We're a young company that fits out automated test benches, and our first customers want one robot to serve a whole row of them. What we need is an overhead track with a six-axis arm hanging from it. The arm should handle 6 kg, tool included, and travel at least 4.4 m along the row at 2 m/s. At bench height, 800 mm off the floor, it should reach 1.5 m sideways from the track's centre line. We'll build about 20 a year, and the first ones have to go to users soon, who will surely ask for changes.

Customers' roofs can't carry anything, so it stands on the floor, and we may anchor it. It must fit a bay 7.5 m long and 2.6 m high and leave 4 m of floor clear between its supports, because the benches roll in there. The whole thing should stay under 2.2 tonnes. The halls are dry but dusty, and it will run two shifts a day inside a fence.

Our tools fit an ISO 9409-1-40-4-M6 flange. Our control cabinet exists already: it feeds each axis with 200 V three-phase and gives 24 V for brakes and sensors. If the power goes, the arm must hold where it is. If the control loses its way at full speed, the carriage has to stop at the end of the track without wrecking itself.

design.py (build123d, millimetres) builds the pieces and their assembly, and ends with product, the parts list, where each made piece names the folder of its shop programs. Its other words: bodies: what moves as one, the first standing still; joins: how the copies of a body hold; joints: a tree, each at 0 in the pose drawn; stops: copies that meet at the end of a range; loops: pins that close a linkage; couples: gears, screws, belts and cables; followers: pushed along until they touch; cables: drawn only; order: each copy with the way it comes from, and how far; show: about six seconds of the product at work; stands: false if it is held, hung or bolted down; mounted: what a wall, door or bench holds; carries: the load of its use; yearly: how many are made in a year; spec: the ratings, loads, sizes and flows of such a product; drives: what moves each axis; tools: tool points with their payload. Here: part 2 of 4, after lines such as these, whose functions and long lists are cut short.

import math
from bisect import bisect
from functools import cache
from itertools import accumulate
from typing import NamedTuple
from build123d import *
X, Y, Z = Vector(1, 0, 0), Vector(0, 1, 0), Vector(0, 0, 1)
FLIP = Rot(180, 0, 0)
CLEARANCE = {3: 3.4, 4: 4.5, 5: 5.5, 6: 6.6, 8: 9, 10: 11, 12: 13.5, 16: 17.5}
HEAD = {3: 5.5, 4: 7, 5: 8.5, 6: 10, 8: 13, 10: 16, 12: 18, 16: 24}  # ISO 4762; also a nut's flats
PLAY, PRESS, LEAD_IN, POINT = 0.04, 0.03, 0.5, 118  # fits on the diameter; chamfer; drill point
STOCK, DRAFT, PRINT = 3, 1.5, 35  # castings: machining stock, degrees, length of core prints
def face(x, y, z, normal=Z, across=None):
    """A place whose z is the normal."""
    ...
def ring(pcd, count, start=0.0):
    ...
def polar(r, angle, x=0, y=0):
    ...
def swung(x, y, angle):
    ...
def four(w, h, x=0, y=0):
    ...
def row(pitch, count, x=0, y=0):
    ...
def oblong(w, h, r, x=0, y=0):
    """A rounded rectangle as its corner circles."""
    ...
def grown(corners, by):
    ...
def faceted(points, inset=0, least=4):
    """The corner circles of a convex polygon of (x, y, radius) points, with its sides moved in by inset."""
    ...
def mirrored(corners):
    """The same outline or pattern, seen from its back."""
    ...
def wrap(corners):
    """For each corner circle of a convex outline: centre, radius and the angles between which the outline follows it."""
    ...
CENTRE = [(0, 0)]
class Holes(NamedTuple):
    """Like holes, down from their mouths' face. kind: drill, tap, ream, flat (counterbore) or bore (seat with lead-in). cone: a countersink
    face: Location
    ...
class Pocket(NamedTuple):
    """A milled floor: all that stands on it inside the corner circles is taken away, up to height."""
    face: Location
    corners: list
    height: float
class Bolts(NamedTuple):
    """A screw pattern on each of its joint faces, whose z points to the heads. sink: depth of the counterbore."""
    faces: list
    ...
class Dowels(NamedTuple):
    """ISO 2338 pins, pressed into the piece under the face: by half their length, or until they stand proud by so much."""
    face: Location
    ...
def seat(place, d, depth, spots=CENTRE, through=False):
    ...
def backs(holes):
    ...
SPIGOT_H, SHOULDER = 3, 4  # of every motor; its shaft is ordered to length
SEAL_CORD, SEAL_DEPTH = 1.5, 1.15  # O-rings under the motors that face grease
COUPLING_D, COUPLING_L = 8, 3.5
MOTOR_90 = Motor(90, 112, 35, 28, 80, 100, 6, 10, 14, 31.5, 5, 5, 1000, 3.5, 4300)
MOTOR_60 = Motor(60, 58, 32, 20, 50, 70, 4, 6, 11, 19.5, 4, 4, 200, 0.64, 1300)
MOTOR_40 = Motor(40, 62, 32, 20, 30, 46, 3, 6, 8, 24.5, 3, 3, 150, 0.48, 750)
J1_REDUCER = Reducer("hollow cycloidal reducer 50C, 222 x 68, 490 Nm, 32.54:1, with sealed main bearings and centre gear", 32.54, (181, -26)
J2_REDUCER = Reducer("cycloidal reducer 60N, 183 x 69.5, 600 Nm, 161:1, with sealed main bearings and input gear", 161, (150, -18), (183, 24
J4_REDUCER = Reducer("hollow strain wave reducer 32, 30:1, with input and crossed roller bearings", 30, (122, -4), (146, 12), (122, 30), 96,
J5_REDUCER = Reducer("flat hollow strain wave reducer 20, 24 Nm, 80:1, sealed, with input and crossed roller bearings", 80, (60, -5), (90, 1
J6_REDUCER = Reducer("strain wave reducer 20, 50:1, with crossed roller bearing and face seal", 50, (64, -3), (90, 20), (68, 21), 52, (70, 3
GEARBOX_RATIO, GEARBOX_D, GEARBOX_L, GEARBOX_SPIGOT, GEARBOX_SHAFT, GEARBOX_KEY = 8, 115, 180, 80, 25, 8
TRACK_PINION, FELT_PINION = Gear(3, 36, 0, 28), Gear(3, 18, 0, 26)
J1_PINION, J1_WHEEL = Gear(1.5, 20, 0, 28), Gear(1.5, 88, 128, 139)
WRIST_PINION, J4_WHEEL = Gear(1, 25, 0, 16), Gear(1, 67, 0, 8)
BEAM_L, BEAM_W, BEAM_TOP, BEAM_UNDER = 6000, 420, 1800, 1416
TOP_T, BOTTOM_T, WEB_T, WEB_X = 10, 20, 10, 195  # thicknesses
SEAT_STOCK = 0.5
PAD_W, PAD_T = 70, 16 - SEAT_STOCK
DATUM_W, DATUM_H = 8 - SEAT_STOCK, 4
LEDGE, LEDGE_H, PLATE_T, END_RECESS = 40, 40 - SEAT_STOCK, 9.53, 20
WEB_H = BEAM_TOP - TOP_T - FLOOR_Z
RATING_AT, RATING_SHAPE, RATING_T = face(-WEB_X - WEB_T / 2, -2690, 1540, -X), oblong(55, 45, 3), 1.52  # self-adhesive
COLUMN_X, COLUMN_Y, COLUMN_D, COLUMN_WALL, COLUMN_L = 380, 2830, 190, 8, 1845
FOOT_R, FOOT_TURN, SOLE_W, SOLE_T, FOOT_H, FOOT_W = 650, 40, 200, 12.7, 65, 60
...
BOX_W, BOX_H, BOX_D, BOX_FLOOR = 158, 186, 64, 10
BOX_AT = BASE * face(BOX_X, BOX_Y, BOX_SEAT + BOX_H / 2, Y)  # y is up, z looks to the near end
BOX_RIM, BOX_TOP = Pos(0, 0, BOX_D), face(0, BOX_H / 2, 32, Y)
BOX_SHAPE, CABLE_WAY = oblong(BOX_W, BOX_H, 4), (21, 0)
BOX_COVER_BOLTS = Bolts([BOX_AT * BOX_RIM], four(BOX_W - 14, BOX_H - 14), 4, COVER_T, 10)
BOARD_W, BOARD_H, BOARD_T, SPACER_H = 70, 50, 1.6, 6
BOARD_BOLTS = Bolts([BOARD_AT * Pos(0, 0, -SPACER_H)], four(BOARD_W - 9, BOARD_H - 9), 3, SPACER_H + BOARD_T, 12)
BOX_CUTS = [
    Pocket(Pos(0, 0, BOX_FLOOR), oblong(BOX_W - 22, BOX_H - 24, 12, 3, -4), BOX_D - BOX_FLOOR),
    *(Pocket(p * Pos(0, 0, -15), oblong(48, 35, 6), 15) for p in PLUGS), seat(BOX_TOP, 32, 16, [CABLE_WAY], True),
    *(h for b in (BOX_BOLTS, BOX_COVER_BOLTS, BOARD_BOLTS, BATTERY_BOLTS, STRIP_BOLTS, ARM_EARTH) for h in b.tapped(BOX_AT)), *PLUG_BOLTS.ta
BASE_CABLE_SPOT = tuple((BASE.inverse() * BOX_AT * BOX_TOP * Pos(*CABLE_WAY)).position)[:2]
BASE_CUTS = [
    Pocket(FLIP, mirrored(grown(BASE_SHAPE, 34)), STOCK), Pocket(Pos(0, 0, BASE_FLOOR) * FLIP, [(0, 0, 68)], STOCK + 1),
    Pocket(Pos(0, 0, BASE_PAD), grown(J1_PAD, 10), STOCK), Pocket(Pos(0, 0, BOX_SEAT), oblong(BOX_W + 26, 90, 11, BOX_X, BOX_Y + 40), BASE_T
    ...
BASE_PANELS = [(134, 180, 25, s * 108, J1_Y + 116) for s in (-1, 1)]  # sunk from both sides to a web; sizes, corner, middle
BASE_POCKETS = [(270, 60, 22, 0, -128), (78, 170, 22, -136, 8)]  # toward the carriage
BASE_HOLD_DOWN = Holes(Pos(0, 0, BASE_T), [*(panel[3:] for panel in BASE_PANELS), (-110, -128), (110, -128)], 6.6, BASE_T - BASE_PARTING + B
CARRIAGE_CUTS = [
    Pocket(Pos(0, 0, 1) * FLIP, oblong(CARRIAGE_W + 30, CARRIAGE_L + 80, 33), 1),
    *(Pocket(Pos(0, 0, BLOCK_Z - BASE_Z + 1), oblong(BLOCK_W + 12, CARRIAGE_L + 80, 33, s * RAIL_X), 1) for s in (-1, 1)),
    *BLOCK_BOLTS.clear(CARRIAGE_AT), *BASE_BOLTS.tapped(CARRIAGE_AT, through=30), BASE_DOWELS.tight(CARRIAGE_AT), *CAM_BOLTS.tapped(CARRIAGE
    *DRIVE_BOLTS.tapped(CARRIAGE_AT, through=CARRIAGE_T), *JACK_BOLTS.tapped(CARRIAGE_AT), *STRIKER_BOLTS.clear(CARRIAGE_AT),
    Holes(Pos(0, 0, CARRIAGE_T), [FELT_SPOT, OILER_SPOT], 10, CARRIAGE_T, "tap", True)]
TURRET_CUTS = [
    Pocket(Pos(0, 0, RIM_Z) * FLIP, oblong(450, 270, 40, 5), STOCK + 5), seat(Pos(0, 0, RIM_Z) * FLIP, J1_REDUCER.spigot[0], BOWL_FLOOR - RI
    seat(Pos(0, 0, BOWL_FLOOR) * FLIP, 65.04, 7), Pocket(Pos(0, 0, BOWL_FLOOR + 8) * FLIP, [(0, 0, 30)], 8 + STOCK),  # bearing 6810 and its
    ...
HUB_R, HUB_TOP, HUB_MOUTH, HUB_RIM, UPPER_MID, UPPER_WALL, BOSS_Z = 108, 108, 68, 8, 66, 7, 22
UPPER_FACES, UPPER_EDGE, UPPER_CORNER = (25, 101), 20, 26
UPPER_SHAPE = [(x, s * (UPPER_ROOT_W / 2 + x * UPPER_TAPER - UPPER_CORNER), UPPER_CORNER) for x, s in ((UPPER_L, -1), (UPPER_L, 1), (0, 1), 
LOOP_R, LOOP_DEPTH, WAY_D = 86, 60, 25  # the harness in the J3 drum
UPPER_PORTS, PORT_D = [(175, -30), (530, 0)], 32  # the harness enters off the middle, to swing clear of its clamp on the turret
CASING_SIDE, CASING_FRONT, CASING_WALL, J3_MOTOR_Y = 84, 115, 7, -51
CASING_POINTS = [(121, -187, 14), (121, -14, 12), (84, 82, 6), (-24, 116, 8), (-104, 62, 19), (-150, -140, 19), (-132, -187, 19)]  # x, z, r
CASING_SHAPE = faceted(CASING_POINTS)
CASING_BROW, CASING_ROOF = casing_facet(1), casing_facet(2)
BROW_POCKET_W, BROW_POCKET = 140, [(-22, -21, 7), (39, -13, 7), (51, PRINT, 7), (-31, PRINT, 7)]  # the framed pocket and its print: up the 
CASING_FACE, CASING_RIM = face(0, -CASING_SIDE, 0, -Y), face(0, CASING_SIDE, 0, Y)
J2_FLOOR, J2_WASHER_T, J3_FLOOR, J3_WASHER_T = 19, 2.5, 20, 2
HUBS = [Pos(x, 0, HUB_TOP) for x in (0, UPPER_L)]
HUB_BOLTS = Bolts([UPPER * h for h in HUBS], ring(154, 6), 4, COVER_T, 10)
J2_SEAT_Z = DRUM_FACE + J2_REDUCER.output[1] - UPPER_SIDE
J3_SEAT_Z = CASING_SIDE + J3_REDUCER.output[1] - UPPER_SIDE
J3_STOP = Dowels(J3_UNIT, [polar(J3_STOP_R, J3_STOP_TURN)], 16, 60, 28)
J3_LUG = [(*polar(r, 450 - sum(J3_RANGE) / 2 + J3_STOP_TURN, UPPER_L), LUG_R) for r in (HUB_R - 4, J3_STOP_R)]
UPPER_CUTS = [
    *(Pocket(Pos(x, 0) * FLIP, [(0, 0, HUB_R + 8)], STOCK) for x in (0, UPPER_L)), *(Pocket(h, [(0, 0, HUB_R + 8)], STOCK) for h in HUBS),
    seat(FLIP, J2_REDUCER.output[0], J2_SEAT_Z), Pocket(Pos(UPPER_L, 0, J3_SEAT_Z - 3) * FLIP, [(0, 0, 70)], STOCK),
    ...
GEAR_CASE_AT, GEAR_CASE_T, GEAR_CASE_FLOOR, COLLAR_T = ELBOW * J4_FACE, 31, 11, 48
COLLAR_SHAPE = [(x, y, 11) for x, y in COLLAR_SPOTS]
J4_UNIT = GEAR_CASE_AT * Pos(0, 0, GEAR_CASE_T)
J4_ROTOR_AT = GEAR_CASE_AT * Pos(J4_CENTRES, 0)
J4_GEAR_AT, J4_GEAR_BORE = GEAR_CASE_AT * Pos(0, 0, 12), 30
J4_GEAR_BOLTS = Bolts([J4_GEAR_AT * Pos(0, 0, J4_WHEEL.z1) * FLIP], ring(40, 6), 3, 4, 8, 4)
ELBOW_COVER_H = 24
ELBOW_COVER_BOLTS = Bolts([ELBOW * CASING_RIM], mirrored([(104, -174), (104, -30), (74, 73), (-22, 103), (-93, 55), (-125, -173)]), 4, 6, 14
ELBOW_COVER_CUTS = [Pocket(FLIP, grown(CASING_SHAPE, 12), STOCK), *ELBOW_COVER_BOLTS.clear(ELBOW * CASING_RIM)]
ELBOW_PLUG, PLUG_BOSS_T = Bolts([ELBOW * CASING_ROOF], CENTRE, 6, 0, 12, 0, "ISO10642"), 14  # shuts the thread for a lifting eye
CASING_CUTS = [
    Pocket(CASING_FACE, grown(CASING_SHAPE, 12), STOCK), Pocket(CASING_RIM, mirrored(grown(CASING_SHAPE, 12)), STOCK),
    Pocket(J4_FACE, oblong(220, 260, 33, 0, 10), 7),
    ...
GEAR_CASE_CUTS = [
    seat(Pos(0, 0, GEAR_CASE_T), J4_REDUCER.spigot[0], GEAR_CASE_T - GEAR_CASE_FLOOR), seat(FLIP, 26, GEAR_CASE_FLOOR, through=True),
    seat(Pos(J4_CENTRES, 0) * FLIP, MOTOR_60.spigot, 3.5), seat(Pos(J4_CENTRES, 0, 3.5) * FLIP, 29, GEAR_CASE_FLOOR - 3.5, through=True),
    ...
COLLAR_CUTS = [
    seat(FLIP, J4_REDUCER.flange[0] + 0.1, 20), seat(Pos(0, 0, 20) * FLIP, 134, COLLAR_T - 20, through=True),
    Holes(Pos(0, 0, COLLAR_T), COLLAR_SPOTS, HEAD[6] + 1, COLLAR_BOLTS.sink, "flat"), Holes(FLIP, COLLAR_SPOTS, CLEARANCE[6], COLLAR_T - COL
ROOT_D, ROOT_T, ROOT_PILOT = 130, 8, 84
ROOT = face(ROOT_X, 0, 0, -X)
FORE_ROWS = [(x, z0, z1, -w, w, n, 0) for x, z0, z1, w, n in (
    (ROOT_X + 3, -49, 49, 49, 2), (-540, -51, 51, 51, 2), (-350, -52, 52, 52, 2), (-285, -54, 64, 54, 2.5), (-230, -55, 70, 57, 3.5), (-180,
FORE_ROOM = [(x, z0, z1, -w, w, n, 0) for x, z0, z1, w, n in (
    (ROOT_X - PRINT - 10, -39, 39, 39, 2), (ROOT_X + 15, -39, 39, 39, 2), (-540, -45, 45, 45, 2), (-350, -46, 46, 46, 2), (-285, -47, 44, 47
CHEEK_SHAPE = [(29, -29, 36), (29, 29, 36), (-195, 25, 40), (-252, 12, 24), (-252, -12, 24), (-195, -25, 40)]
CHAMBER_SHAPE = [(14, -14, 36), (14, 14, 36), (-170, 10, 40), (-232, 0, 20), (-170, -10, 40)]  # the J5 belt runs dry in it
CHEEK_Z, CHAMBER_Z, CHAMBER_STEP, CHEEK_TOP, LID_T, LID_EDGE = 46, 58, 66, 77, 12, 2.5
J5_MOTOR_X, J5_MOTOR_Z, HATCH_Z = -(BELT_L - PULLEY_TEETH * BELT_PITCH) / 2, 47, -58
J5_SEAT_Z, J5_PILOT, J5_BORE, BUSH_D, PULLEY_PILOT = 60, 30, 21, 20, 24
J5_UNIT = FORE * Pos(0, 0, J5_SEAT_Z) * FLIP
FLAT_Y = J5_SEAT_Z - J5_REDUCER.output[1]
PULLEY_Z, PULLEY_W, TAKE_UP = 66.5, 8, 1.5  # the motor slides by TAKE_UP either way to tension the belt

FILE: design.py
PULLEY_AT, NUT_PLATE_AT = FORE * Pos(0, 0, PULLEY_Z), FORE * Pos(J5_MOTOR_X, 0, CHAMBER_Z)
J5_MOTOR_AT = FORE * Pos(J5_MOTOR_X, 0, J5_MOTOR_Z) * Rot(0, 0, 180)
J5_ROTOR_AT = FORE * Pos(J5_MOTOR_X, 0, J5_MOTOR_Z)
HATCH, HATCH_SHAPE, HATCH_MOUTH = Pos(J5_MOTOR_X - 6, 0, HATCH_Z) * FLIP, oblong(104, 98, 14), oblong(82, 70, 8)
J4_OUTPUT_BOLTS = Bolts([on_output(J4_UNIT, J4_REDUCER)], ring(116, 15), 4, ROOT_T, 16, 0, "ISO10642")
J5_MOTOR_BOLTS = Bolts([NUT_PLATE_AT * FLIP], ring(MOTOR_60.pcd, 4, 45), MOTOR_60.m, MOTOR_60.flange + CHAMBER_Z - J5_MOTOR_Z, 25)
NUT_PLATE_CUTS = J5_MOTOR_BOLTS.tapped(NUT_PLATE_AT, through=SHELF_T)
J5_CASE_BOLTS = Bolts([J5_UNIT * FLIP], ring(82, 12, 15), 3, CHAMBER_STEP - J5_SEAT_Z, 12)
J5_HUB_BOLTS = Bolts([on_output(J5_UNIT, J5_REDUCER) * Rot(0, 0, -J5_POSE)], ring(44, 8, 22.5), 4, 8, 16)  # 4 kN each hold 105 Nm, and a dowel as much again
J5_HUB_DOWEL = Dowels(J5_HUB_BOLTS.faces[0] * FLIP, [(22, 0)], 5, 14, 6)
PULLEY_BOLTS = Bolts([PULLEY_AT], ring(33, 4), 3, 4, 8, 4)
J5_STOP_AT = FORE * Pos(0, 0, CHEEK_Z - SHELF_T)
J5_STOP_BOLTS = Bolts([FORE * Pos(0, 0, CHEEK_Z)], [(-62, 0), (-98, 0)], 6, CHAMBER_Z - CHEEK_Z, 18)
J5_STOP_CUTS = J5_STOP_BOLTS.tapped(J5_STOP_AT, through=SHELF_T)
HATCH_BOLTS = Bolts([FORE * HATCH], four(60, 84), 4, 4, 12, 10)
LID_AT = FORE * Pos(0, 0, CHEEK_TOP)
LID_BOLTS = Bolts([LID_AT], [(x, s * y) for x, y in ((56, 32), (25, 57), (-51, 57), (-127, 57), (-203, 56), (-260, 22)) for s in (-1, 1)], 4, LID_T - 4, 16, 4)
LID_DOWELS = Dowels(LID_AT, [(-13, 57), (-165, -57)], 4, 10)
LID_PLUGS = Bolts([LID_AT * Pos(0, 0, LID_T)], [(28, 0), (-242, 0)], 6, 0, 6, 0, "ISO7380")  # shut the holes through which the J6 leads are inspected
LID_FLUTE, LID_FLUTE_DEPTH = [(-14, 0, 7), (-176, 0, 7)], 1.5
LEAD_X, COIL_R, COIL_DEPTH = -226, 46, 6  # where the J6 leads rise, and the room in the cover for their coil
COIL_BENDS = [41.5, 41.5, 30, 29, 29, 15.5, 15.5]  # the coil's radii, a quarter turn each; the last also takes it down the bush
KEEPER_T, KEEPER_SHAPE = 1.52, grown([*CHAMBER_SHAPE[:3], CHAMBER_SHAPE[4]], -0.7)  # shuts that room toward the belt
KEEPER_AT = LID_AT * Pos(0, 0, -KEEPER_T)
KEEPER_BOLTS = Bolts([LID_AT * FLIP], [(x, s * y) for x, y in ((36, 36), (-70, 43), (-175, 38)) for s in (-1, 1)], 3, KEEPER_T, 6, 0, "ISO7380")
FOREARM_CUTS = [
    Pocket(Pos(0, 0, CHEEK_Z) * FLIP, oblong(190, 160, 12, -15), STOCK + 2),  # the wrist swings 1 under this face
    Pocket(Pos(0, 0, CHEEK_TOP), grown(CHEEK_SHAPE, 12), STOCK + 3), Pocket(Pos(0, 0, CHAMBER_STEP), CHAMBER_SHAPE, CHEEK_TOP - CHAMBER_STEP),
    Pocket(Pos(0, 0, CHAMBER_Z), grown([(-65, -36, 14), (-65, 36, 14), *CHAMBER_SHAPE[2:]], -0.5), CHAMBER_STEP - CHAMBER_Z),
    seat(Pos(0, 0, CHEEK_Z) * FLIP, J5_REDUCER.flange[0] + 1, J5_SEAT_Z - CHEEK_Z), seat(Pos(0, 0, J5_SEAT_Z) * FLIP, J5_REDUCER.spigot[0], CHAMBER_STEP - J5_SEAT_Z, through=True),
    seat(Pos(J5_MOTOR_X, 0, CHAMBER_Z), 30, CHAMBER_Z - J5_MOTOR_Z, through=True), Holes(Pos(LEAD_X, 0, CHAMBER_Z), CENTRE, 18, 16, "drill", True),
    Holes(Pos(J5_MOTOR_X, 0, CHAMBER_Z), J5_MOTOR_BOLTS.spots, MOTOR_60.m + 2 * TAKE_UP, CHAMBER_Z - J5_MOTOR_Z, "drill", True),
    Pocket(HATCH, oblong(150, 140, 33), STOCK + 3), Pocket(Pos(J5_MOTOR_X, 0, J5_MOTOR_Z) * FLIP, oblong(63 + 2 * TAKE_UP, 65, 11), 12),
    Pocket(Pos(J5_MOTOR_X, 0, J5_MOTOR_Z + 3.5) * FLIP, [(s * TAKE_UP, 0, MOTOR_60.spigot / 2 + 0.05) for s in (-1, 1)], 3.5),
    Pocket(ROOT, [(0, 0, ROOT_D / 2 + 10)], STOCK + 3), seat(ROOT, ROOT_PILOT, 5), *J4_OUTPUT_BOLTS.clear(FORE),
    *J5_CASE_BOLTS.clear(FORE), *J5_STOP_BOLTS.clear(FORE),
    *HATCH_BOLTS.tapped(FORE), *LID_BOLTS.tapped(FORE), LID_DOWELS.tight(FORE)]
LID_CUTS = [
    Pocket(Pos(0, 0, COIL_DEPTH) * FLIP, [(0, 0, COIL_R), (*LID_PLUGS.spots[1], 10)], COIL_DEPTH), *KEEPER_BOLTS.tapped(LID_AT),
    *LID_BOLTS.clear(LID_AT), *LID_DOWELS.hole_and_slot(LID_AT), *LID_PLUGS.tapped(LID_AT, through=LID_T - COIL_DEPTH),
    Pocket(Pos(0, 0, LID_T - LID_FLUTE_DEPTH), LID_FLUTE, LID_FLUTE_DEPTH)]

WRIST_D, WRIST_BACK, WRIST_FRONT, J6_MOTOR_Z, TAIL_L = 90, -40, 50, 40, 65
WRIST_OUTSIDE = [(WRIST_D, WRIST_BACK, WRIST_FRONT)]
WRIST_INSIDE = [(56, WRIST_BACK, J6_MOTOR_Z), (MOTOR_40.spigot + 4, J6_MOTOR_Z, J6_MOTOR_Z + SEAL_DEPTH),
                (MOTOR_40.spigot, J6_MOTOR_Z + SEAL_DEPTH, WRIST_FRONT - 3.2), (J6_REDUCER.spigot[0], WRIST_FRONT - 3.2, WRIST_FRONT)]
J6_UNIT, J6_MOTOR_AT, TAIL_AT = WRIST * Pos(0, 0, WRIST_FRONT), WRIST * Pos(0, 0, J6_MOTOR_Z) * Rot(0, 0, -90), WRIST * Pos(0, 0, WRIST_BACK) * FLIP
J6_MOTOR_BOLTS = Bolts([J6_MOTOR_AT], ring(MOTOR_40.pcd, 4, 45), MOTOR_40.m, 3.4, 8, 3.4)
J6_CASE_BOLTS = Bolts([J6_UNIT], ring(80, 8), 4, 15, 22, 5)
TAIL_BOLTS = Bolts([TAIL_AT], ring(74, 4, 45), 3, 24, 30, TAIL_L - 24)
FLANGE_SEAT = WRIST_FRONT + J6_REDUCER.output[1]
FLANGE_OUTSIDE = [(88, FLANGE_SEAT - 8, FLANGE_X - 6), (50, FLANGE_X - 6, FLANGE_X)]  # ISO 9409-1-40-4-M6
FLANGE_INSIDE = [(J6_REDUCER.output[0], FLANGE_SEAT - 8, FLANGE_SEAT), (25, FLANGE_SEAT, FLANGE_X)]
FLANGE_BOLTS = Bolts([on_output(J6_UNIT, J6_REDUCER)], ring(61, 6, 30), 4, 9, 14, 5)
FLANGE_CUTS = [*FLANGE_BOLTS.clear(WRIST), Holes(Pos(0, 0, FLANGE_X), ring(40, 4, 45), 6, 10, "tap"), Holes(Pos(0, 0, FLANGE_X), [(20, 0)], 6, 8, "ream")]
WRIST_FLAT, WRIST_FLAT_END, WRIST_SPIGOT_H, WRIST_LUG_W = face(0, FLAT_Y, 0, Y), 37, 3, 20  # the lug meets the J5 stop
WINDOW, WINDOW_FLOOR = face(0, -33, 0, -Y), face(0, FLAT_Y - J5_HUB_BOLTS.grip, 0, -Y)  # lets a key to the hub screws and a finger to the J6 plug
WINDOW_BOLTS = Bolts([WRIST * WINDOW], four(36, 62), 3, COVER_T, 8, 0, "ISO7380")
ANGLE_PLUG_W, ANGLE_PLUG_H = 12, 7.5  # the J6 plugs pass through the cable bush
WRIST_CUTS = [
    Pocket(WINDOW, oblong(WRIST_D, 100, 10, 0, WRIST_FLAT_END - 50), WRIST_D / 2 + WINDOW.position.Y),
    Pocket(WINDOW_FLOOR, oblong(51, 52, 12), WINDOW_FLOOR.position.Y - WINDOW.position.Y), *WINDOW_BOLTS.tapped(WRIST),
    Holes(WRIST_FLAT * Pos(0, 0, WRIST_SPIGOT_H), CENTRE, BUSH_D, WRIST_SPIGOT_H + J5_HUB_BOLTS.grip, "ream", True),
    *backs(J5_HUB_BOLTS.clear(WRIST)), J5_HUB_DOWEL.tight(WRIST, J5_HUB_BOLTS.grip),
    *J6_MOTOR_BOLTS.clear(WRIST), *J6_CASE_BOLTS.tapped(WRIST), *TAIL_BOLTS.tapped(WRIST)]

# each pinion or input gear sits on a key and is drawn to its shoulder by a screw in the shaft's end
WASHER_T, INPUT_L, WAVE_L = 2, 66, 28
TRACK_END = OUTPUT_AT * Pos(0, 0, PINION_RISE + TRACK_PINION.z1)
J1_END = J1_MOTOR_AT * Pos(0, 0, SHOULDER + J1_PINION.z1)
J4_END, J5_END = (p * Pos(0, 0, SHOULDER + WRIST_PINION.z1) for p in (J4_ROTOR_AT, J5_ROTOR_AT))


# ---------------------------------------------------------------- lofted bodies

def cross_section(x, y0, y1, z0, z1, n, mid, slope, side):
    """The outline across X at x: y0 to y1 wide at height mid, z0 to z1 high. n: 2 an ellipse, 3 full, 6 nearly square; (above, below) if they differ. Both halves lean in from mid by slope, the draft."""
    y, half, edges = (y0 + y1) / 2, (y1 - y0) / 2, []
    for high, power in zip((z1 - mid, z0 - mid), n if isinstance(n, tuple) else (n, n)):
        if abs(high) < 1e-6:
            edges.append(Edge.make_line((x, y1, mid), (x, y0, mid)))
            continue
        lean = min(slope * abs(high), 0.6 * half)
        turns = [k * math.pi / 400 for k in range(401)]
        rise = [abs(math.sin(t)) ** (2 / power) if 0 < k < 400 else 0 for k, t in enumerate(turns)]
        fine = [Vector(x, y + (half - lean * r) * math.copysign(abs(math.cos(t)) ** (2 / power), math.cos(t)), mid + high * r) for t, r in zip(turns, rise)]
        run = [0, *accumulate((b - a).length for a, b in zip(fine, fine[1:]))]
        spots = [(bisect(run, s := run[-1] * k / 12) - 1, s) for k in range(1, 12)]
        points = [fine[0], *(fine[i] + (fine[i + 1] - fine[i]) * ((s - run[i]) / (run[i + 1] - run[i])) for i, s in spots), fine[-1]]
        ways = [Vector(0, -lean, way * high).normalized() * (run[-1] / 12) for way in (1, -1)]
        edges.append(Edge.make_spline(points, ways, parameters=list(range(13)), scale=False))
    return Wire([edges[side < 0], Edge.make_line((x, y0, mid), (x, y1, mid))] if side else edges)


def rounded(s, depth, how):
    """Rows that close the end s over depth: a "dome", a barrel about "y" or "z" (which narrows at its tip, for draft), or "flat" with an edge of that radius."""
    x, y0, y1, z0, z1, n, mid = s
    y, out = (y0 + y1) / 2, []
    for f in (0.12, 0.2, 0.3, 0.4, 0.5, 0.6, 0.7, 0.8, 0.87, 0.93, 0.97, 0.99, 1):
        fy, fz = {"dome": (f, f), "y": (1, f), "z": (f, 1 - (1 - f) ** 4 * 1.3), "flat": (1, 1)}[how]
        edge = abs(depth) * (1 - f) * (how == "flat")
        out.append((x + depth * (1 - math.sqrt(1 - f * f)), y + (y0 - y) * fy + edge, y + (y1 - y) * fy - edge, mid + (z0 - mid) * fz + edge, mid + (z1 - mid) * fz - edge, n, mid))
    return out


def even(rows):
    """Rows at even steps, on curves that pass through the given ones and never overshoot them: a loft through uneven sections bulges."""
    flat = [(*r[:5], *(r[5] if isinstance(r[5], tuple) else (r[5], r[5])), r[6]) for r in rows]
    steps = [math.hypot(b[0] - a[0], max(abs(v - u) for u, v in zip(a[1:5], b[1:5]))) for a, b in zip(flat, flat[1:])]
    rates = [[(v - u) / h for u, v in zip(a, b)] for a, b, h in zip(flat, flat[1:], steps)]
    slopes = [rates[0], *([2 * p * q / (p + q) if p * q > 0 else 0 for p, q in zip(a, b)] for a, b in zip(rates, rates[1:])), rates[-1]]
    out, count = [], min(max(round(sum(steps) / 15), 20), 40)
    for i in range(count):
        s, k = i * sum(steps) / (count - 1), 0
        while k < len(steps) - 1 and s > steps[k]:
            s, k = s - steps[k], k + 1
        t, h = s / steps[k], steps[k]
        r = [(1 + 2 * t) * (1 - t) ** 2 * a + t * (1 - t) ** 2 * h * p + t * t * (3 - 2 * t) * b + t * t * (t - 1) * h * q for a, b, p, q in zip(flat[k], flat[k + 1], slopes[k], slopes[k + 1])]
        out.append((*r[:5], (r[5], r[6]), r[7]))
    return out


def laid(rows, wall, start, end, past):
    rows = [(*r[:5], r[5] if len(r) > 5 else 2.5, r[6] if len(r) > 6 else (r[3] + r[4]) / 2) for r in rows]
    if wall:
        slope = lambda k, i: (rows[min(k + 1, len(rows) - 1)][i] - rows[max(k - 1, 0)][i]) / (rows[min(k + 1, len(rows) - 1)][0] - rows[max(k - 1, 0)][0])
        rows = [(r[0], *(r[i] + wall * math.hypot(1, slope(k, i)) * (1 if i % 2 else -1) for i in range(1, 5)), *r[5:]) for k, r in enumerate(rows)]
    for way, how in ((1, start), (-1, end)):
        first, rest = (rows[0], rows[1:]) if way > 0 else (rows[-1], rows[-2::-1])
        first = (first[0] + way * (wall if how else -past * bool(wall)), *first[1:])
        rows = ((rounded(first, way * max(how[0] - wall, 1), how[1]) if how else [first]) + rest)[::way]
    return even(rows)


def body(rows, wall=0.0, start=None, end=None, side=0, past=1.0, draft=1.5, at=Plane.XY):
    """A smooth solid along X through rows (x, y0, y1, z0, z1, n, mid); n and mid may be left off; mid = z0 (a flat bottom) is for solid bodies with square or dome ends only.
    start, end: (depth, "dome", "y", "z" or "flat") closes that end inside the first or last x, round or with an edge radius, and the next row lies further in than depth; None cuts it square and leaves it open.
    With wall: the room inside, which runs past an open end. side: 1 or -1 gives only what lies above or below mid; a room then reaches 1 past it, so that a half shell is the one less the other. at: where X, Y and Z lie."""
    rows = [(*r[:6], r[6] - side * bool(wall)) for r in laid(rows, wall, start, end, past)]
    near = [(rows[max(k - 1, 0)], rows[min(k + 1, len(rows) - 1)]) for k in range(len(rows))]
    steep = [min(math.hypot(1, max(abs(b[1] - a[1]), abs(b[2] - a[2])) / (b[0] - a[0])), 4) for a, b in near]
    return Solid.make_loft([at * cross_section(*r, math.tan(math.radians(draft)) * s, side) for r, s in zip(rows, steep)])


# ---------------------------------------------------------------- sketches and shared features

UP = (Align.CENTER, Align.CENTER, Align.MIN)
DOWN = (Align.CENTER, Align.CENTER, Align.MAX)


def outline(corners, place=Pos()):
    """The face inside a line drawn tight round the corner circles."""
    points = [[(x + r * math.cos(t), y + r * math.sin(t)) for t in (a, (a + b) / 2, b)] for x, y, r, a, b in wrap(corners)]
    with BuildSketch() as sketch:
        if len(corners) == 1:
            with Locations(corners[0][:2]):
                Circle(corners[0][2])
        else:
            with BuildLine():
                for arc, following in zip(points, points[1:] + points[:1]):
                    ThreePointArc(*arc)
                    Line(arc[2], following[0])
            make_face()
    return place * sketch.face()


def tapered(corners, height, place=Pos(), draft=DRAFT, edge=0):
    """A block that narrows from its outline on place toward height, with its far edge rounded."""
    with BuildPart() as part:
        loft([outline(corners), outline(grown(corners, -abs(height) * math.tan(math.radians(draft))), Pos(0, 0, height))], ruled=True)
        if edge:
            fillet(part.faces().sort_by(Axis.Z)[-1 if height > 0 else 0].edges(), edge)
    return place * part.part


def spun(points, place=Pos()):
    """A body of revolution about z from (radius, z) or (radius, z, fillet) points."""
    with BuildPart() as part:
        with BuildSketch(Plane.XZ) as sketch:
            with BuildLine():
                Polyline(*[p[:2] for p in points], close=True)
            make_face()
            for p in (p for p in points if len(p) > 2):
                fillet(sketch.vertices().sort_by_distance((*p[:2], 0))[0], p[2])
        revolve(axis=Axis.Z)
    return place * part.part


def contour(steps, inside=False):
    """(radius, z) points along (diameter, from, to) steps, with a lead-in on every outer corner."""
    points, sign = [], -1 if inside else 1
    for k, (d, z0, z1) in enumerate(steps):
        for other, z, way in ((k - 1, z0, 1), (k + 1, z1, -1)):
            proud = d and (not 0 <= other < len(steps) or sign * (d - steps[other][0]) > 2 * LEAD_IN)
            points += [(d / 2 - sign * LEAD_IN, z), (d / 2, z + way * LEAD_IN)][::way] if proud and z1 - z0 > 2 * LEAD_IN else [(d / 2, z)]
    return points


def turned(outside, inside=None, place=Pos()):
    return spun(contour(outside) + contour(inside or [(0, outside[0][1], outside[-1][2])], True)[::-1], place)


def hole_shape(holes):
    r, (pilot, deep) = holes.d / 2, holes.pilot
    if holes.kind == "bore":
        return spun([(0, 0), (r + LEAD_IN, 0), (r, -LEAD_IN), (r, -holes.full), (0, -holes.full)])
    points = [(0, 0), (max(holes.cone / 2, r), 0), (r, min(r - holes.cone / 2, 0)), (r, -holes.full), (pilot / 2, -holes.full), (pilot / 2, -deep)]
    tip = 0 if holes.kind == "flat" else pilot / 2 / math.tan(math.radians(POINT / 2))
    return spun([*dict.fromkeys(points), (0, -deep - tip)])


def machine(cuts):
    """Cuts pockets and hole patterns into the part that is being built."""
    for cut in cuts:
        if isinstance(cut, Pocket):
            extrude(outline(cut.corners, cut.face), cut.height + 0.5, Plane(cut.face).z_dir, mode=Mode.SUBTRACT)
        else:
            shape = hole_shape(cut)
            with Locations(*[cut.face * Pos(*s) for s in cut.spots]):
                add(shape, mode=Mode.SUBTRACT)


def slab(corners, z0, z1, place=Pos(), mode=Mode.ADD):
    extrude(outline(corners, place * Pos(0, 0, z0)), z1 - z0, Plane(place).z_dir, mode=mode)


def toothed(gear):
    """The section of a 20 degree involute wheel at z0, with a tooth on +x."""
    angle = math.radians(20)
    base, root, tip = gear.r * math.cos(angle), gear.r - 1.25 * gear.module, gear.tip / 2
    start = max(base, root)

    def point(r, tooth, side):
        a = math.acos(min(base / r, 1))
        half = (math.pi * gear.module / 2 - gear.backlash) / (2 * gear.r) + math.tan(angle) - angle - math.tan(a) + a
        turn = math.tau * tooth / gear.teeth + side * half
        return r * math.cos(turn), r * math.sin(turn), gear.z0

    edges = []
    for k in range(gear.teeth):
        for side in (-1, 1):
            edges.append(Edge.make_three_point_arc(*(point(r, k, side) for r in (start, (start + tip) / 2, tip))))
            if root < base:
                edges.append(Edge.make_line(point(root, k, side), point(base, k, side)))
        edges += [Edge.make_line(point(tip, k, -1), point(tip, k, 1)), Edge.make_line(point(root, k, 1), point(root, k + 1, -1))]
    return Face(Wire(edges))


def cut_teeth(gear):
    rim = Face(Wire.make_circle(gear.tip / 2 + 1, Plane.XY.offset(gear.z0)), [toothed(gear).outer_wire()])
    extrude(rim, gear.z1 - gear.z0, Z, mode=Mode.SUBTRACT)


def key_top(shaft, key):
    """From the axis to the floor of a DIN 6885 keyway in the hub."""
    return shaft / 2 + {3: 1.4, 4: 1.8, 5: 2.3, 6: 2.8, 8: 3.3}[key]


def keyway(shaft, key, z0, z1):
    with Locations((0, 0, z0)):
        Box(key_top(shaft, key), key, z1 - z0, align=(Align.MIN, Align.CENTER, Align.MIN), mode=Mode.SUBTRACT)


def feather(shaft, key, z0, z1):
    with Locations((0, 0, z0)):
        Box(key_top(shaft, key) - 0.3, key - 0.02, z1 - z0, align=(Align.MIN, Align.CENTER, Align.MIN))


def flat_bar(width, length, height, cuts=()):
    with BuildPart() as part:
        Box(width, length, height, align=UP)
        machine(cuts)
    return part.part


def plate(corners, thickness, cuts=()):
    with BuildPart() as part:
        slab(corners, 0, thickness)
        machine(cuts)
    return part.part


def round_part(outside, inside=None, cuts=()):
    with BuildPart() as part:
        add(turned(outside, inside))
        machine(cuts)
    return part.part


def wheel(gear, bore, key=0, cuts=()):
    with BuildPart() as part:
        add(turned([(gear.tip, gear.z0, gear.z1)], [(bore, gear.z0, gear.z1)]))
        cut_teeth(gear)
        if key:
            keyway(bore, key, gear.z0, gear.z1)
        machine(cuts)
    return part.part


# ---------------------------------------------------------------- beam and columns

def make_top_flange():
    return flat_bar(BEAM_W, BEAM_L, TOP_T, TOP_CUTS)


def make_bottom_flange():
    return flat_bar(BEAM_W, BEAM_L, BOTTOM_T, BOTTOM_CUTS)


def make_web():
    return flat_bar(WEB_T, BEAM_L, WEB_H)


def seat_bar(width, height, x0, x1, length, cuts):
    """A bar along the beam. Beside its seat, from x0 to x1, it stays unground under the datum strip."""
    with BuildPart() as part:
        Box(width, BEAM_L, height, align=UP)
        with Locations(((x0 + x1) / 2, 0)):
            Box(x1 - x0, length, SEAT_STOCK, align=DOWN)
        machine(cuts)
    return part.part


def make_rail_pad():
    return seat_bar(PAD_W, PAD_T, -PAD_W / 2, -RAIL_W / 2, RAIL_L, PAD_CUTS)


def make_rack_ledge():
    return seat_bar(LEDGE, LEDGE_H, RACK_BACK, LEDGE / 2, BEAM_L, LEDGE_CUTS)


def make_datum_strip():
    with BuildPart() as part:
        Box(DATUM_W, RAIL_L, DATUM_H, align=(Align.MAX, Align.CENTER, Align.MIN))
    return part.part


def make_rating_plate():
    return plate(RATING_SHAPE, RATING_T)


def make_end_plate():
    return flat_bar(2 * WEB_X - WEB_T, WEB_H, PLATE_T)


def make_diaphragm():
    with BuildPart() as part:
        with BuildSketch() as sketch:
            Rectangle(2 * WEB_X - WEB_T, WEB_H)
            chamfer(sketch.vertices(), 20)  # the long seams run through
            Circle(110, mode=Mode.SUBTRACT)
        extrude(amount=PLATE_T)
    return part.part


def clamp_jaw(x0, x1, length, thickness, cuts):
    with BuildPart() as part:
        with BuildSketch():
            with Locations(((x0 + x1) / 2, 0)):
                Rectangle(x1 - x0, length)
            Circle(COLUMN_D / 2, mode=Mode.SUBTRACT)
        extrude(amount=thickness)
        machine(cuts)
    return part.part


def make_saddle():
    return clamp_jaw(WEB_X + WEB_T / 2 - COLUMN_X, -CLAMP_GAP, CLAMP_L, CLAMP_T, SADDLE_CUTS)


def make_clamp_bar():
    return clamp_jaw(BAR_GAP, CLAMP_BACK, BAR_L, BAR_T, CLAMP_BAR_CUTS)


def make_column():
    with BuildPart() as part:
        with BuildSketch():
            Circle(COLUMN_D / 2)
            Circle(COLUMN_D / 2 - COLUMN_WALL, mode=Mode.SUBTRACT)
        extrude(amount=COLUMN_L)
    return part.part


def make_column_cap():
    return plate([(0, 0, COLUMN_D / 2 - 3)], PLATE_T)


def make_foot_sole():
    with BuildPart() as part:
        with BuildSketch() as sketch:
            Rectangle(2 * FOOT_R, SOLE_W)
            Rectangle(SOLE_W, 2 * FOOT_R)
            fillet(sketch.vertices(), 10)
            Circle(20, mode=Mode.SUBTRACT)  # vents the column
            with Locations(*four(2 * FOOT_R - 60, SOLE_W - 60), *four(SOLE_W - 60, 2 * FOOT_R - 60)):
                Circle(9, mode=Mode.SUBTRACT)  # for the floor anchors
        extrude(amount=SOLE_T)
    return part.part


def make_foot_web():
    with BuildPart() as part:
        with BuildSketch():
            Polygon((COLUMN_D / 2, 0), (RIB_R + RIB_NOSE, 0), (RIB_R + RIB_NOSE, PLATE_T), (RIB_R, FOOT_H), (COLUMN_D / 2, FOOT_H), align=None)
        extrude(amount=PLATE_T)
    return part.part


def make_foot_flange():
    with BuildPart() as part:
        with BuildSketch():
            Rectangle(RIB_R, FOOT_W, align=(Align.MIN, Align.CENTER))
            Circle(COLUMN_D / 2 + 0.2, mode=Mode.SUBTRACT)
        extrude(amount=PLATE_T)
    return part.part


def make_rack():
    m, slope = TRACK_PINION.module, math.tan(math.radians(20))
    half = RACK_PITCH / 4 + TRACK_PINION.backlash / 2
    with BuildPart() as part:
        with BuildSketch():
            with Locations((RACK_SIDE / 2 - m, 0)):
                Rectangle(RACK_SIDE, RACK_L - 0.4)
            with Locations(*row(RACK_PITCH, RACK_TEETH + 1)):
                Polygon(*[(x, s * (half - x * slope)) for x, s in ((-1.1 * m, -1), (1.25 * m, -1), (1.25 * m, 1), (-1.1 * m, 1))], align=None, mode=Mode.SUBTRACT)
        extrude(amount=RACK_SIDE)
        machine(RACK_CUTS)
    return part.part


def stop_profile(stock=0):
    length = BEAM_L / 2 - STOP_Y
    with BuildSketch() as sketch:
        Polygon((0, stock), (0, -STOP_H), (22, -STOP_H), (58, -STOP_FOOT), (length, -STOP_FOOT), (length, stock), align=None)
        fillet(sketch.vertices().sort_by_distance((58, -STOP_FOOT, 0))[0], 12)
    return sketch.face()


def make_stop_bracket():
    with BuildPart() as part:
        extrude(Plane.XZ * stop_profile(), CLAMP_T / 2, both=True)
        machine(STOP_CUTS)
    return part.part


def make_tray():
    with BuildPart() as part:
        with BuildSketch(Plane.XZ):
            with Locations((0, TRAY_H)):
                RectangleRounded(TRAY_W, 2 * TRAY_H, TRAY_R + TRAY_T)
                RectangleRounded(TRAY_W - 2 * TRAY_T, 2 * (TRAY_H - TRAY_T), TRAY_R, mode=Mode.SUBTRACT)
                Rectangle(TRAY_W, TRAY_H, align=(Align.CENTER, Align.MIN), mode=Mode.SUBTRACT)
        extrude(amount=TRAY_L / 2 - 0.5, both=True)
        machine([Holes(Pos(0, 0, TRAY_T), TRAY_HOLES + GLIDE_HOLES, 7, TRAY_T, "drill", True)])
    return part.part


# ---------------------------------------------------------------- carriage

def carriage_profile():
    ear_start = DRIVE_Y - DRIVE_L / 2 - 3
    with BuildSketch() as sketch:
        Rectangle(CARRIAGE_W, CARRIAGE_L)
        with Locations((EAR_X, ear_start)):
            Rectangle(-EAR_X, EAR_END - ear_start, align=Align.MIN)
        fillet(sketch.vertices(), 6)
        with Locations((EAR_X, DRIVE_Y)):
            SlotCenterToCenter(2 * (DRIVE_X - EAR_X), GEARBOX_D + 10, mode=Mode.SUBTRACT)
    return sketch.face()

def make_carriage_plate():
    with BuildPart() as part:
        extrude(carriage_profile(), CARRIAGE_T, Z)
        machine(CARRIAGE_CUTS)
    return part.part


def make_drive_plate():
    return plate(oblong(DRIVE_W, DRIVE_L, 8), DRIVE_T, DRIVE_PLATE_CUTS)


def make_jack_block():
    with BuildPart() as part:
        with Locations((0, -4)):
            Box(JACK_W, JACK_H, JACK_T, align=UP)
        machine(JACK_CUTS)
    return part.part


def make_switch_cam():
    return flat_bar(CAM_W, CAM_L, CAM_T, CAM_CUTS)


def make_striker():
    return flat_bar(STRIKER_W, STRIKER_L, STRIKER_H, STRIKER_CUTS)


def make_track_pinion():
    return wheel(TRACK_PINION, GEARBOX_SHAFT, GEARBOX_KEY)


def make_pinion_housing():
    return plate(GUARD_SHAPE, GUARD_H, GUARD_CUTS)


def make_bracket_foot():
    return plate(GUARD_SHAPE, PLATE_T, [Holes(Pos(0, 0, PLATE_T), BRACKET_BOLTS.spots, CLEARANCE[8], PLATE_T, "drill", True)])


def make_cable_stay():
    with BuildPart() as part:
        slab(STAY_SHAPE, 0, COVER_T)
        with BuildSketch():
            with Locations(*TIE_SLOTS):
                SlotOverall(14, 6, rotation=90)
        extrude(amount=COVER_T, mode=Mode.SUBTRACT)
        machine(STAY_BOLTS.clear(STAY_AT))
    return part.part


def box_tube(w, h, z0, z1):
    with BuildPart() as part:
        with BuildSketch(Plane.XY.offset(z0)):
            RectangleRounded(w, h, POST_WALL + 2)
            RectangleRounded(w - 2 * POST_WALL, h - 2 * POST_WALL, 2, mode=Mode.SUBTRACT)
        extrude(amount=z1 - z0)
    return part.part


def make_bracket_post():
    return box_tube(POST, POST, 0, POST_L)


def make_bracket_arm():
    return box_tube(POST, BRACKET_H, -BRACKET_L / 2, BRACKET_L / 2)


def make_bracket_cap():
    return plate(oblong(POST - 2, BRACKET_H - 2, 5), SHELF_T)


def make_chain_shelf():
    return plate(oblong(CHAIN_W, 205, 8, 0, -80), SHELF_T, SHELF_CUTS)


# ---------------------------------------------------------------- the arm's castings: skin with its stock, cores, machining

def casting(skin, cores, cuts):
    with BuildPart() as part:
        add(skin)
        for core in cores:
            add(core, mode=Mode.SUBTRACT)
        machine(cuts)
    return part.part


@cache
def base_skin():
    parting, back, under = Pos(0, 0, BASE_PARTING), Pos(0, 0, -STOCK), Pos(0, 0, BASE_T)
    with BuildPart() as part:
        add(tapered(BASE_SHAPE, -BASE_PARTING - STOCK, parting))
        add(tapered(BASE_SHAPE, BASE_T - BASE_PARTING, parting, edge=4))
        add(tapered(J1_PAD, BASE_PAD + STOCK - BASE_T, under, 10))
        for pocket in BASE_PANELS + BASE_POCKETS:
            add(tapered(oblong(*pocket), BASE_PARTING - BASE_WEB / 2 + STOCK, back, 3, 5), mode=Mode.SUBTRACT)
        for panel in BASE_PANELS:
            add(tapered(oblong(*panel), BASE_PARTING + BASE_WEB / 2 - BASE_T, under, 10, 5), mode=Mode.SUBTRACT)
        for pocket in ([(0, 0, 74)], [(0, 40, 24), (*BASE_CABLE_SPOT, 21)]):  # screw heads and harness
            add(tapered(pocket, BASE_FLOOR, back, 3, 3), mode=Mode.SUBTRACT)
    return part.part


def make_base():
    return casting(base_skin(), [], [*BASE_CUTS, BASE_HOLD_DOWN])


@cache
def turret_skin():
    parting, rim, crown = face(0, 0, 0, -Y), RIM_Z - STOCK - 2.5, BOWL_FLOOR + 14
    with BuildPart() as bracket:
        add(tapered(TURRET_SHAPE, -TURRET_SIDE, parting, edge=TURRET_EDGE))
        add(tapered(TURRET_SHAPE, DRUM_FACE + STOCK, parting))
        add(tapered(grown(TURRET_CHEEK, -1.5), TURRET_SIDE - DRUM_FACE - STOCK, parting * Pos(0, 0, DRUM_FACE + STOCK), edge=TURRET_EDGE))
        loft([outline(corners, parting * Pos(0, 0, -y)) for y, corners in BUTTRESS], ruled=True)
    with BuildPart() as part:
        for reach in (BOWL_R + 2, -BOWL_R - 2):
            add(tapered(oblong(3 * BOWL_R, crown - rim, 5, 0, (crown + rim) / 2), reach, parting))
        add(spun([(0, rim - 1), (BOWL_R, rim - 1), (BOWL_R, crown + 1, 14), (0, crown + 1)], Rot(0, 0, 180)), mode=Mode.INTERSECT)
        add(bracket.part)
        add(tapered(oblong(36, 30, 8, HARNESS_CLAMP.position.X, BOWL_TOP - 10), 14 - HARNESS_CLAMP.position.Y, parting, edge=3))
        add(tapered([(*polar(s * 10, J2_STOP_TURN + 90, *J2_STOP_SPOT), 26) for s in (-1, 1)], J2_STOP_FACE + STOCK, parting))
        add(tapered([(0, 0, J2_REDUCER.spigot[0] / 2 - STOCK)], -19, DRUM * Pos(0, 0, STOCK), 3, 4), mode=Mode.SUBTRACT)
    return part.part


@cache
def turret_cores():
    parting, r, floor = face(0, 0, 0, -Y), J1_REDUCER.spigot[0] / 2 - STOCK, BOWL_FLOOR - STOCK
    with BuildPart() as room:
        for side in (1, -1):
            add(tapered(TURRET_ROOM, side * (TURRET_SIDE - TURRET_WALL), parting, 1, 4))
        add(tapered(TURRET_MOUTH, -TURRET_SIDE - 12, parting * Pos(0, 0, -STOCK), 1))
        add(tapered(HARNESS_WINDOW, TURRET_SIDE + 15, parting))
    cores = [spun([(0, RIM_Z - 2 * PRINT - 3), (r, RIM_Z - 2 * PRINT), (r, floor, 6), (0, floor)]), room.part]
    for corners, reaches in TURRET_HOLLOWS:
        with BuildPart() as hollow:
            for reach in reaches:
                add(tapered(corners, reach, parting, edge=5))
            add(tapered(oblong(110, 48, 5, -J1_STOP_R), 80, Pos(0, 0, RIM_Z - STOCK), -DRAFT), mode=Mode.SUBTRACT)  # the rib for the stop pin
        cores.append(hollow.part)
    return cores


def make_turret():
    return casting(turret_skin(), turret_cores(), TURRET_CUTS)


def upper_beam(wall=0):
    for z, inward in zip(UPPER_FACES, (wall, -wall)):
        add(tapered(grown(UPPER_SHAPE, -wall), z + inward - UPPER_MID, Pos(0, 0, UPPER_MID), edge=UPPER_EDGE - wall))


@cache
def upper_arm_skin():
    def barrel(r):
        return [(r - 2, -STOCK), (r, UPPER_MID), (r - 1.5, HUB_TOP - 1, 9), (88, HUB_TOP - 1), (87, HUB_TOP + STOCK), (0, HUB_TOP + STOCK)]

    skirt = [(0, J3_SEAT_Z - 6), (62, J3_SEAT_Z - 6), (64, LOOP_DEPTH, 3), (98, LOOP_DEPTH, 3), (100, -STOCK)]
    with BuildPart() as part:
        for reach in (80, -80):  # two slight flats on the drum, for the vise
            add(tapered(oblong(3 * HUB_R, 2 * HUB_R - 3, 5, UPPER_L), reach, Pos(0, 0, UPPER_MID), 1.1))
        add(spun([*skirt, *barrel(HUB_R)], Pos(UPPER_L, 0)), mode=Mode.INTERSECT)
        upper_beam()
        add(spun([(0, -STOCK), *barrel(DRUM_R)], Rot(0, 0, 180)))
        for reach in (6, 2 - UPPER_MID):
            add(tapered(J3_LUG, reach, Pos(0, 0, UPPER_MID), edge=4))
        add(spun([*skirt, (0, -STOCK)], Pos(UPPER_L, 0)), mode=Mode.SUBTRACT)
        for x, y in UPPER_PORTS:
            add(tapered([(x, y, 29)], -12, Pos(0, 0, BOSS_Z - STOCK + 12), 15))
    return part.part


@cache
def upper_arm_core():
    def room(r, floor, edge):
        wall, top = r - 2 - UPPER_WALL, HUB_TOP + STOCK + PRINT
        return [(wall, floor, edge), (wall, HUB_TOP - HUB_RIM, 4), (HUB_MOUTH + 1, HUB_TOP - HUB_RIM), (HUB_MOUTH - 1, top), (0, top)]

    j2, j3, roof = J2_SEAT_Z + J2_FLOOR + STOCK, J3_SEAT_Z + J3_FLOOR + STOCK, LOOP_DEPTH + 8
    with BuildPart() as part:
        upper_beam(UPPER_WALL)
        add(spun([(0, 0), (HUB_R - 1, 0), (HUB_R - 2, roof + 1, 6), (0, roof + 1)], Pos(UPPER_L, 0)), mode=Mode.SUBTRACT)  # the drum
        add(spun([(0, j2), (66, j2), (78, 12), *room(DRUM_R, 12, 6)], Rot(0, 0, 180)))
        add(spun([(0, j3), (52, j3), (55, roof), *room(HUB_R, roof, 3)], Pos(UPPER_L, 0)))
    return part.part


def make_upper_arm():
    return casting(upper_arm_skin(), [upper_arm_core()], UPPER_CUTS)


@cache
def elbow_casing_skin():
    with BuildPart() as part:
        for side in (1, -1):
            add(tapered(CASING_SHAPE, side * (CASING_SIDE + STOCK), face(0, 0, 0, -Y), 1.2, 4))
    return part.part


@cache
def elbow_casing_cores():
    parting, lip = face(0, 0, 0, -Y), CASING_SIDE - 14
    room = [(78, -160, 18), (78, -52, 18), (51, 68, 14), *faceted(CASING_POINTS, CASING_WALL + 1, 11)[3:]]
    with BuildPart() as part:
        add(tapered(room, CASING_SIDE - 8, parting, 0.5, 8))
        add(tapered(room, -lip, parting, 0.5, 4))
        add(tapered(grown(room, -8), -14 - STOCK - PRINT, parting * Pos(0, 0, -lip)))
        add(tapered([(0, 0, 82)], -(CASING_SIDE + J3_MOTOR_Y + STOCK), CASING_FACE, 8, 4), mode=Mode.SUBTRACT)  # boss of reducer and motor
        add(tapered([(*J3_STOP.spots[0], 28)], -J3_STOP.sunk - 12, CASING_FACE, 5, 4), mode=Mode.SUBTRACT)
        add(tapered([(*ELBOW_PLUG.spots[0], 17)], -PLUG_BOSS_T, CASING_ROOF, 35), mode=Mode.SUBTRACT)
        for reach in (30, -78):
            add(tapered(oblong(120, 78, 8, CASING_FRONT - 15, -ELBOW_OFFSET - 3), reach, parting, edge=3))  # window for the J4 motor
        add(tapered(oblong(80, 84, 8, 35, -ELBOW_OFFSET - 7), -78, parting, edge=3))
    with BuildPart() as pocket:
        for side in (1, -1):
            add(tapered(faceted(BROW_POCKET), side * BROW_POCKET_W / 2, CASING_BROW * face(0, 0, 0, X), 1, 4))
    return [part.part, pocket.part]


def make_elbow_casing():
    return casting(elbow_casing_skin(), elbow_casing_cores(), CASING_CUTS)


def elbow_cover_skin(wall=0):
    points = [(min(x, CASING_FRONT + 2), y, r) for x, y, r in CASING_POINTS]
    with BuildPart() as part:
        loft([outline(mirrored(faceted(points, wall + inset)), Pos(0, 0, z)) for inset, z in ((2, -STOCK), (2.5, 8 - wall / 2), (15, ELBOW_COVER_H - wall))], ruled=True)
    return part.part


def elbow_cover_core():
    rim = Pos(0, 0, -STOCK)
    with BuildPart() as part:
        add(elbow_cover_skin(4))
        for spot in ELBOW_COVER_BOLTS.spots:
            add(tapered([(*spot, 10)], ELBOW_COVER_H + STOCK, rim, -3), mode=Mode.SUBTRACT)
        add(tapered(oblong(130, 180, 20, 0, 45), -PRINT, rim, 3))
    return part.part


def make_elbow_cover():
    return casting(elbow_cover_skin(), [elbow_cover_core()], ELBOW_COVER_CUTS)


FORE_PARTING = Plane((0, 0, 0), x_dir=X, z_dir=-Y)


@cache
def forearm_skin():
    parting = FORE_PARTING.location
    with BuildPart() as cheek:
        for reach in (70, -70):
            add(tapered(oblong(359, CHEEK_TOP - CHEEK_Z + 2 * STOCK + 4, 5, -115, (CHEEK_TOP + CHEEK_Z) / 2), reach, parting))
        slab(CHEEK_SHAPE, 0, 100, mode=Mode.INTERSECT)
    with BuildPart() as part:
        for reach in (70, -70):  # draft on the nose
            add(tapered(oblong(600, 200, 5, FORE_ROWS[-1][0] - 300.5), reach, parting))
        add(body(FORE_ROWS, end=(12, "flat"), at=FORE_PARTING), mode=Mode.INTERSECT)
        add(cheek.part)
        add(spun([(0, STOCK + 2), (ROOT_D / 2, STOCK), (ROOT_D / 2, 0.5 - ROOT_T), (0, -ROOT_T - 1.5)], ROOT * Rot(0, 0, 90)))
        for reach in (50, -50):
            add(tapered(oblong(108, 40, 6, HATCH.position.X, HATCH_Z - STOCK + 19), reach, parting, edge=3))
    return part.part


@cache
def forearm_core():
    with BuildPart() as part:
        add(body(FORE_ROOM, at=FORE_PARTING))
        for reach in (35, -35):
            add(tapered(oblong(84, 70, 6, HATCH.position.X, HATCH_Z - STOCK), reach, FORE_PARTING.location, edge=4))
    return part.part


def make_forearm():
    return casting(forearm_skin(), [forearm_core()], FOREARM_CUTS)


# ---------------------------------------------------------------- the arm's machined pieces and covers

def make_connector_box():
    return plate(BOX_SHAPE, BOX_D, BOX_CUTS)


def make_box_cover():
    return plate(BOX_SHAPE, COVER_T, BOX_COVER_BOLTS.clear(BOX_AT * BOX_RIM))


def make_backup_board():
    with BuildPart() as part:
        with BuildSketch():
            Rectangle(BOARD_W, BOARD_H)
            with Locations(*BOARD_BOLTS.spots):
                Circle(1.6, mode=Mode.SUBTRACT)
        extrude(amount=BOARD_T)
    return part.part


def make_cable_pipe():
    return round_part(PIPE_OUTSIDE, PIPE_INSIDE, PIPE_BOLTS.clear(BASE))


def make_j1_pinion():
    return wheel(J1_PINION, MOTOR_90.shaft, MOTOR_90.key)


def make_hub_cover():
    return plate([(0, 0, 85)], COVER_T, HUB_BOLTS.clear(UPPER * HUBS[0], 0))


def make_j4_gear_case():
    return plate(COLLAR_SHAPE, GEAR_CASE_T, GEAR_CASE_CUTS)


def make_j4_collar():
    return plate(COLLAR_SHAPE, COLLAR_T, COLLAR_CUTS)


def make_j4_gear():
    return wheel(J4_WHEEL, J4_GEAR_BORE, cuts=J4_GEAR_BOLTS.clear(J4_GEAR_AT))


def make_wrist_pinion():
    return wheel(WRIST_PINION, MOTOR_60.shaft, MOTOR_60.key)


def nut_plate_profile():
    with BuildSketch() as sketch:
        RectangleRounded(MOTOR_60.frame + 2, MOTOR_60.frame + 2, 6)
        Circle(15, mode=Mode.SUBTRACT)
    return sketch.face()


def make_j5_nut_plate():
    with BuildPart() as part:
        extrude(nut_plate_profile(), SHELF_T, Z)
        machine(NUT_PLATE_CUTS)
    return part.part


def j5_stop_profile():
    """A hammer head, whose flanks meet the wrist's lug, on a stem that the J6 reducer clears."""
    half = [swung(x, y, J5_RANGE[1] + OVERRUN) for x, y in ((WRIST_FLAT_END + 2, WRIST_LUG_W / 2), (WRIST_FRONT - 1.5, WRIST_LUG_W / 2), (WRIST_FRONT - 1.5, 24))]
    half.append((J5_STOP_BOLTS.spots[-1][0] - 10, half[-1][1]))
    with BuildSketch() as sketch:
        Polygon(*half, *mirrored(half), align=None)
        fillet(sketch.vertices(), 1.5)
    return sketch.face()


def make_j5_stop():
    with BuildPart() as part:
        extrude(j5_stop_profile(), SHELF_T, Z)
        machine(J5_STOP_CUTS)
    return part.part


def make_wrist_side_cover():
    with BuildPart() as part:
        slab(CHEEK_SHAPE, 0, LID_T)
        chamfer(part.faces().sort_by(Axis.Z)[-1].edges(), LID_EDGE)
        machine(LID_CUTS)
    return part.part


def make_lead_keeper():
    return plate(KEEPER_SHAPE, KEEPER_T, [*KEEPER_BOLTS.clear(KEEPER_AT), Holes(FLIP, CENTRE, BUSH_D + 2, KEEPER_T, "drill", True)])


def make_j5_motor_cover():
    with BuildPart() as part:
        add(tapered(HATCH_SHAPE, 11, draft=10, edge=5))
        add(tapered(HATCH_MOUTH, 8, edge=2), mode=Mode.SUBTRACT)
        machine(HATCH_BOLTS.clear(FORE * HATCH))
    return part.part


def make_wrist_housing():
    with BuildPart() as part:
        add(turned(WRIST_OUTSIDE, WRIST_INSIDE))
        with BuildSketch(WRIST_FLAT):
            Rectangle(WRIST_D, 2 * WRIST_D)
            with Locations((0, -WRIST_FLAT_END)):
                Rectangle(WRIST_LUG_W, WRIST_D, align=(Align.CENTER, Align.MAX), mode=Mode.SUBTRACT)
        extrude(amount=WRIST_D / 2, mode=Mode.SUBTRACT)
        slab([(0, 0, (J5_PILOT - PLAY) / 2)], 0, WRIST_SPIGOT_H, WRIST_FLAT)
        machine(WRIST_CUTS)
    return part.part


def make_wrist_window_cover():
    return plate(oblong(58, 72, 8), COVER_T, WINDOW_BOLTS.clear(WRIST * WINDOW))


def make_j6_motor_cover():
    with BuildPart() as part:
        loft([outline(oblong(74, 74, 20)), outline(oblong(72, 72, 12), Pos(0, 0, TAIL_L))], ruled=True)
        chamfer(part.faces().sort_by(Axis.Z)[-1].edges(), 3)
        add(tapered([(0, 0, 31)], TAIL_L - 3, edge=4), mode=Mode.SUBTRACT)
        machine(TAIL_BOLTS.clear(TAIL_AT))
    return part.part


def make_tool_flange():
    return round_part(FLANGE_OUTSIDE, FLANGE_INSIDE, FLANGE_CUTS)


# ---------------------------------------------------------------- bought motors and reducers

def motor_section(motor, relieved):
    with BuildSketch() as sketch:
        Rectangle(motor.frame, motor.frame)
        Circle(motor.frame * 2 / 3, mode=Mode.INTERSECT)
        if relieved:
            with PolarLocations(motor.pcd / 2 - HEAD[motor.m] / 2 - 1.5, 4, 45):
                Rectangle(motor.frame, motor.frame, align=(Align.MIN, Align.CENTER), mode=Mode.SUBTRACT)
    return sketch.face()


def sockets(motor):
    """Mouths of the keyed plugs for power and brake, and for the encoder."""
    return (motor.frame * 0.62, 0, -motor.stator + motor.frame * 0.2), (motor.frame * 0.5, 0, -motor.stator - motor.brake - motor.cap * 0.4)


def make_stator(motor):
    with BuildPart() as part:
        extrude(motor_section(motor, False), motor.flange, -Z)
        extrude(motor_section(motor, True), motor.stator, -Z)
        add(turned([(motor.spigot - PLAY, -1, SPIGOT_H)]))
        with Locations(face(*sockets(motor)[0], X)):
            Box(motor.frame * 0.3, motor.frame * 0.3, motor.frame * 0.15, align=DOWN)
            Cylinder(COUPLING_D / 2, COUPLING_L, align=DOWN, mode=Mode.SUBTRACT)
        bore = [(motor.shaft + 6.06, -motor.stator - 1, -motor.stator + 10), (motor.frame * 0.5 + 1, -motor.stator + 10, -12), (motor.shaft + 6.06, -12, SPIGOT_H + 1)]
        add(turned(bore), mode=Mode.SUBTRACT)
        machine(J6_MOTOR_BOLTS.tapped(J6_MOTOR_AT, through=motor.flange) if motor is MOTOR_40 else motor_bolts(motor, Pos(), 0).clear(Pos()))
    return part.part


def shaft_end(motor):
    return [Holes(Pos(0, 0, motor.reach), CENTRE, motor.end_m, 2.5 * motor.end_m, "tap")]


def make_rotor(motor):
    journal, back = motor.shaft + 6, -motor.stator - motor.brake
    with BuildPart() as part:
        add(turned([(motor.shaft, back - motor.cap / 2, back + 8), (motor.frame * 0.6, back + 8, back + 13), (journal, back + 13, -motor.stator + 10.05),  # brake disc
                    (motor.frame * 0.5, -motor.stator + 10.05, -12.05), (journal, -12.05, SHOULDER), (motor.shaft - 0.02, SHOULDER, motor.reach)]))
        feather(motor.shaft, motor.key, SHOULDER + 2, motor.reach - 2)
        machine(shaft_end(motor))
    return part.part


def make_brake(motor):
    back = -motor.stator - motor.brake
    with BuildPart() as part:
        extrude(Pos(0, 0, back) * motor_section(motor, True), motor.brake, Z)
        add(turned([(motor.shaft + 2, back - 1, back + 7.7), (motor.frame * 0.6 + 2, back + 7.7, back + 13.3), (motor.shaft + 8, back + 13.3, -motor.stator + 1)]), mode=Mode.SUBTRACT)
    return part.part


def make_encoder(motor):
    back, r = -motor.stator - motor.brake, motor.frame * 0.4
    with BuildPart() as part:
        add(spun([(0, back), (r, back), (r * 0.94, back - motor.cap, motor.cap / 3), (0, back - motor.cap)], Rot(0, 0, 180)))
        with Locations(face(*sockets(motor)[1], X)):
            Box(motor.cap * 0.6, motor.cap * 0.5, motor.frame * 0.2, align=DOWN)
            Cylinder(COUPLING_D / 2, COUPLING_L, align=DOWN, mode=Mode.SUBTRACT)
        add(turned([(motor.shaft + 2, back - motor.cap / 2 - 1, back + 1)]), mode=Mode.SUBTRACT)
    return part.part


def make_angle_plug():
    with BuildPart() as part:
        slab(oblong(ANGLE_PLUG_W, ANGLE_PLUG_W, 2), 0, ANGLE_PLUG_H)
        Cylinder(COUPLING_D / 2, COUPLING_L, align=DOWN)
    return part.part


def make_power_plug():
    with BuildPart() as part:
        add(turned([(COUPLING_D, -COUPLING_L, 0), (30, 0, POWER_PLUG_OUT + 15)]))
        add(turned([(26, 0, POWER_PLUG_L - 14), (22, POWER_PLUG_L - 14, POWER_PLUG_L)], place=face(0, 0, POWER_PLUG_OUT, Y)))
    return part.part


def make_encoder_plug():
    return round_part([(COUPLING_D, -COUPLING_L, 0), (21, 0, 14), (17, 14, ENCODER_PLUG_L - 14), (20, ENCODER_PLUG_L - 14, ENCODER_PLUG_L)])


def o_ring_size(reducer):
    return reducer.spigot[0] - 3, 2


def bearing_band(reducer):
    """From and to of the main bearings between case and output."""
    return 6, reducer.body[1] - 6
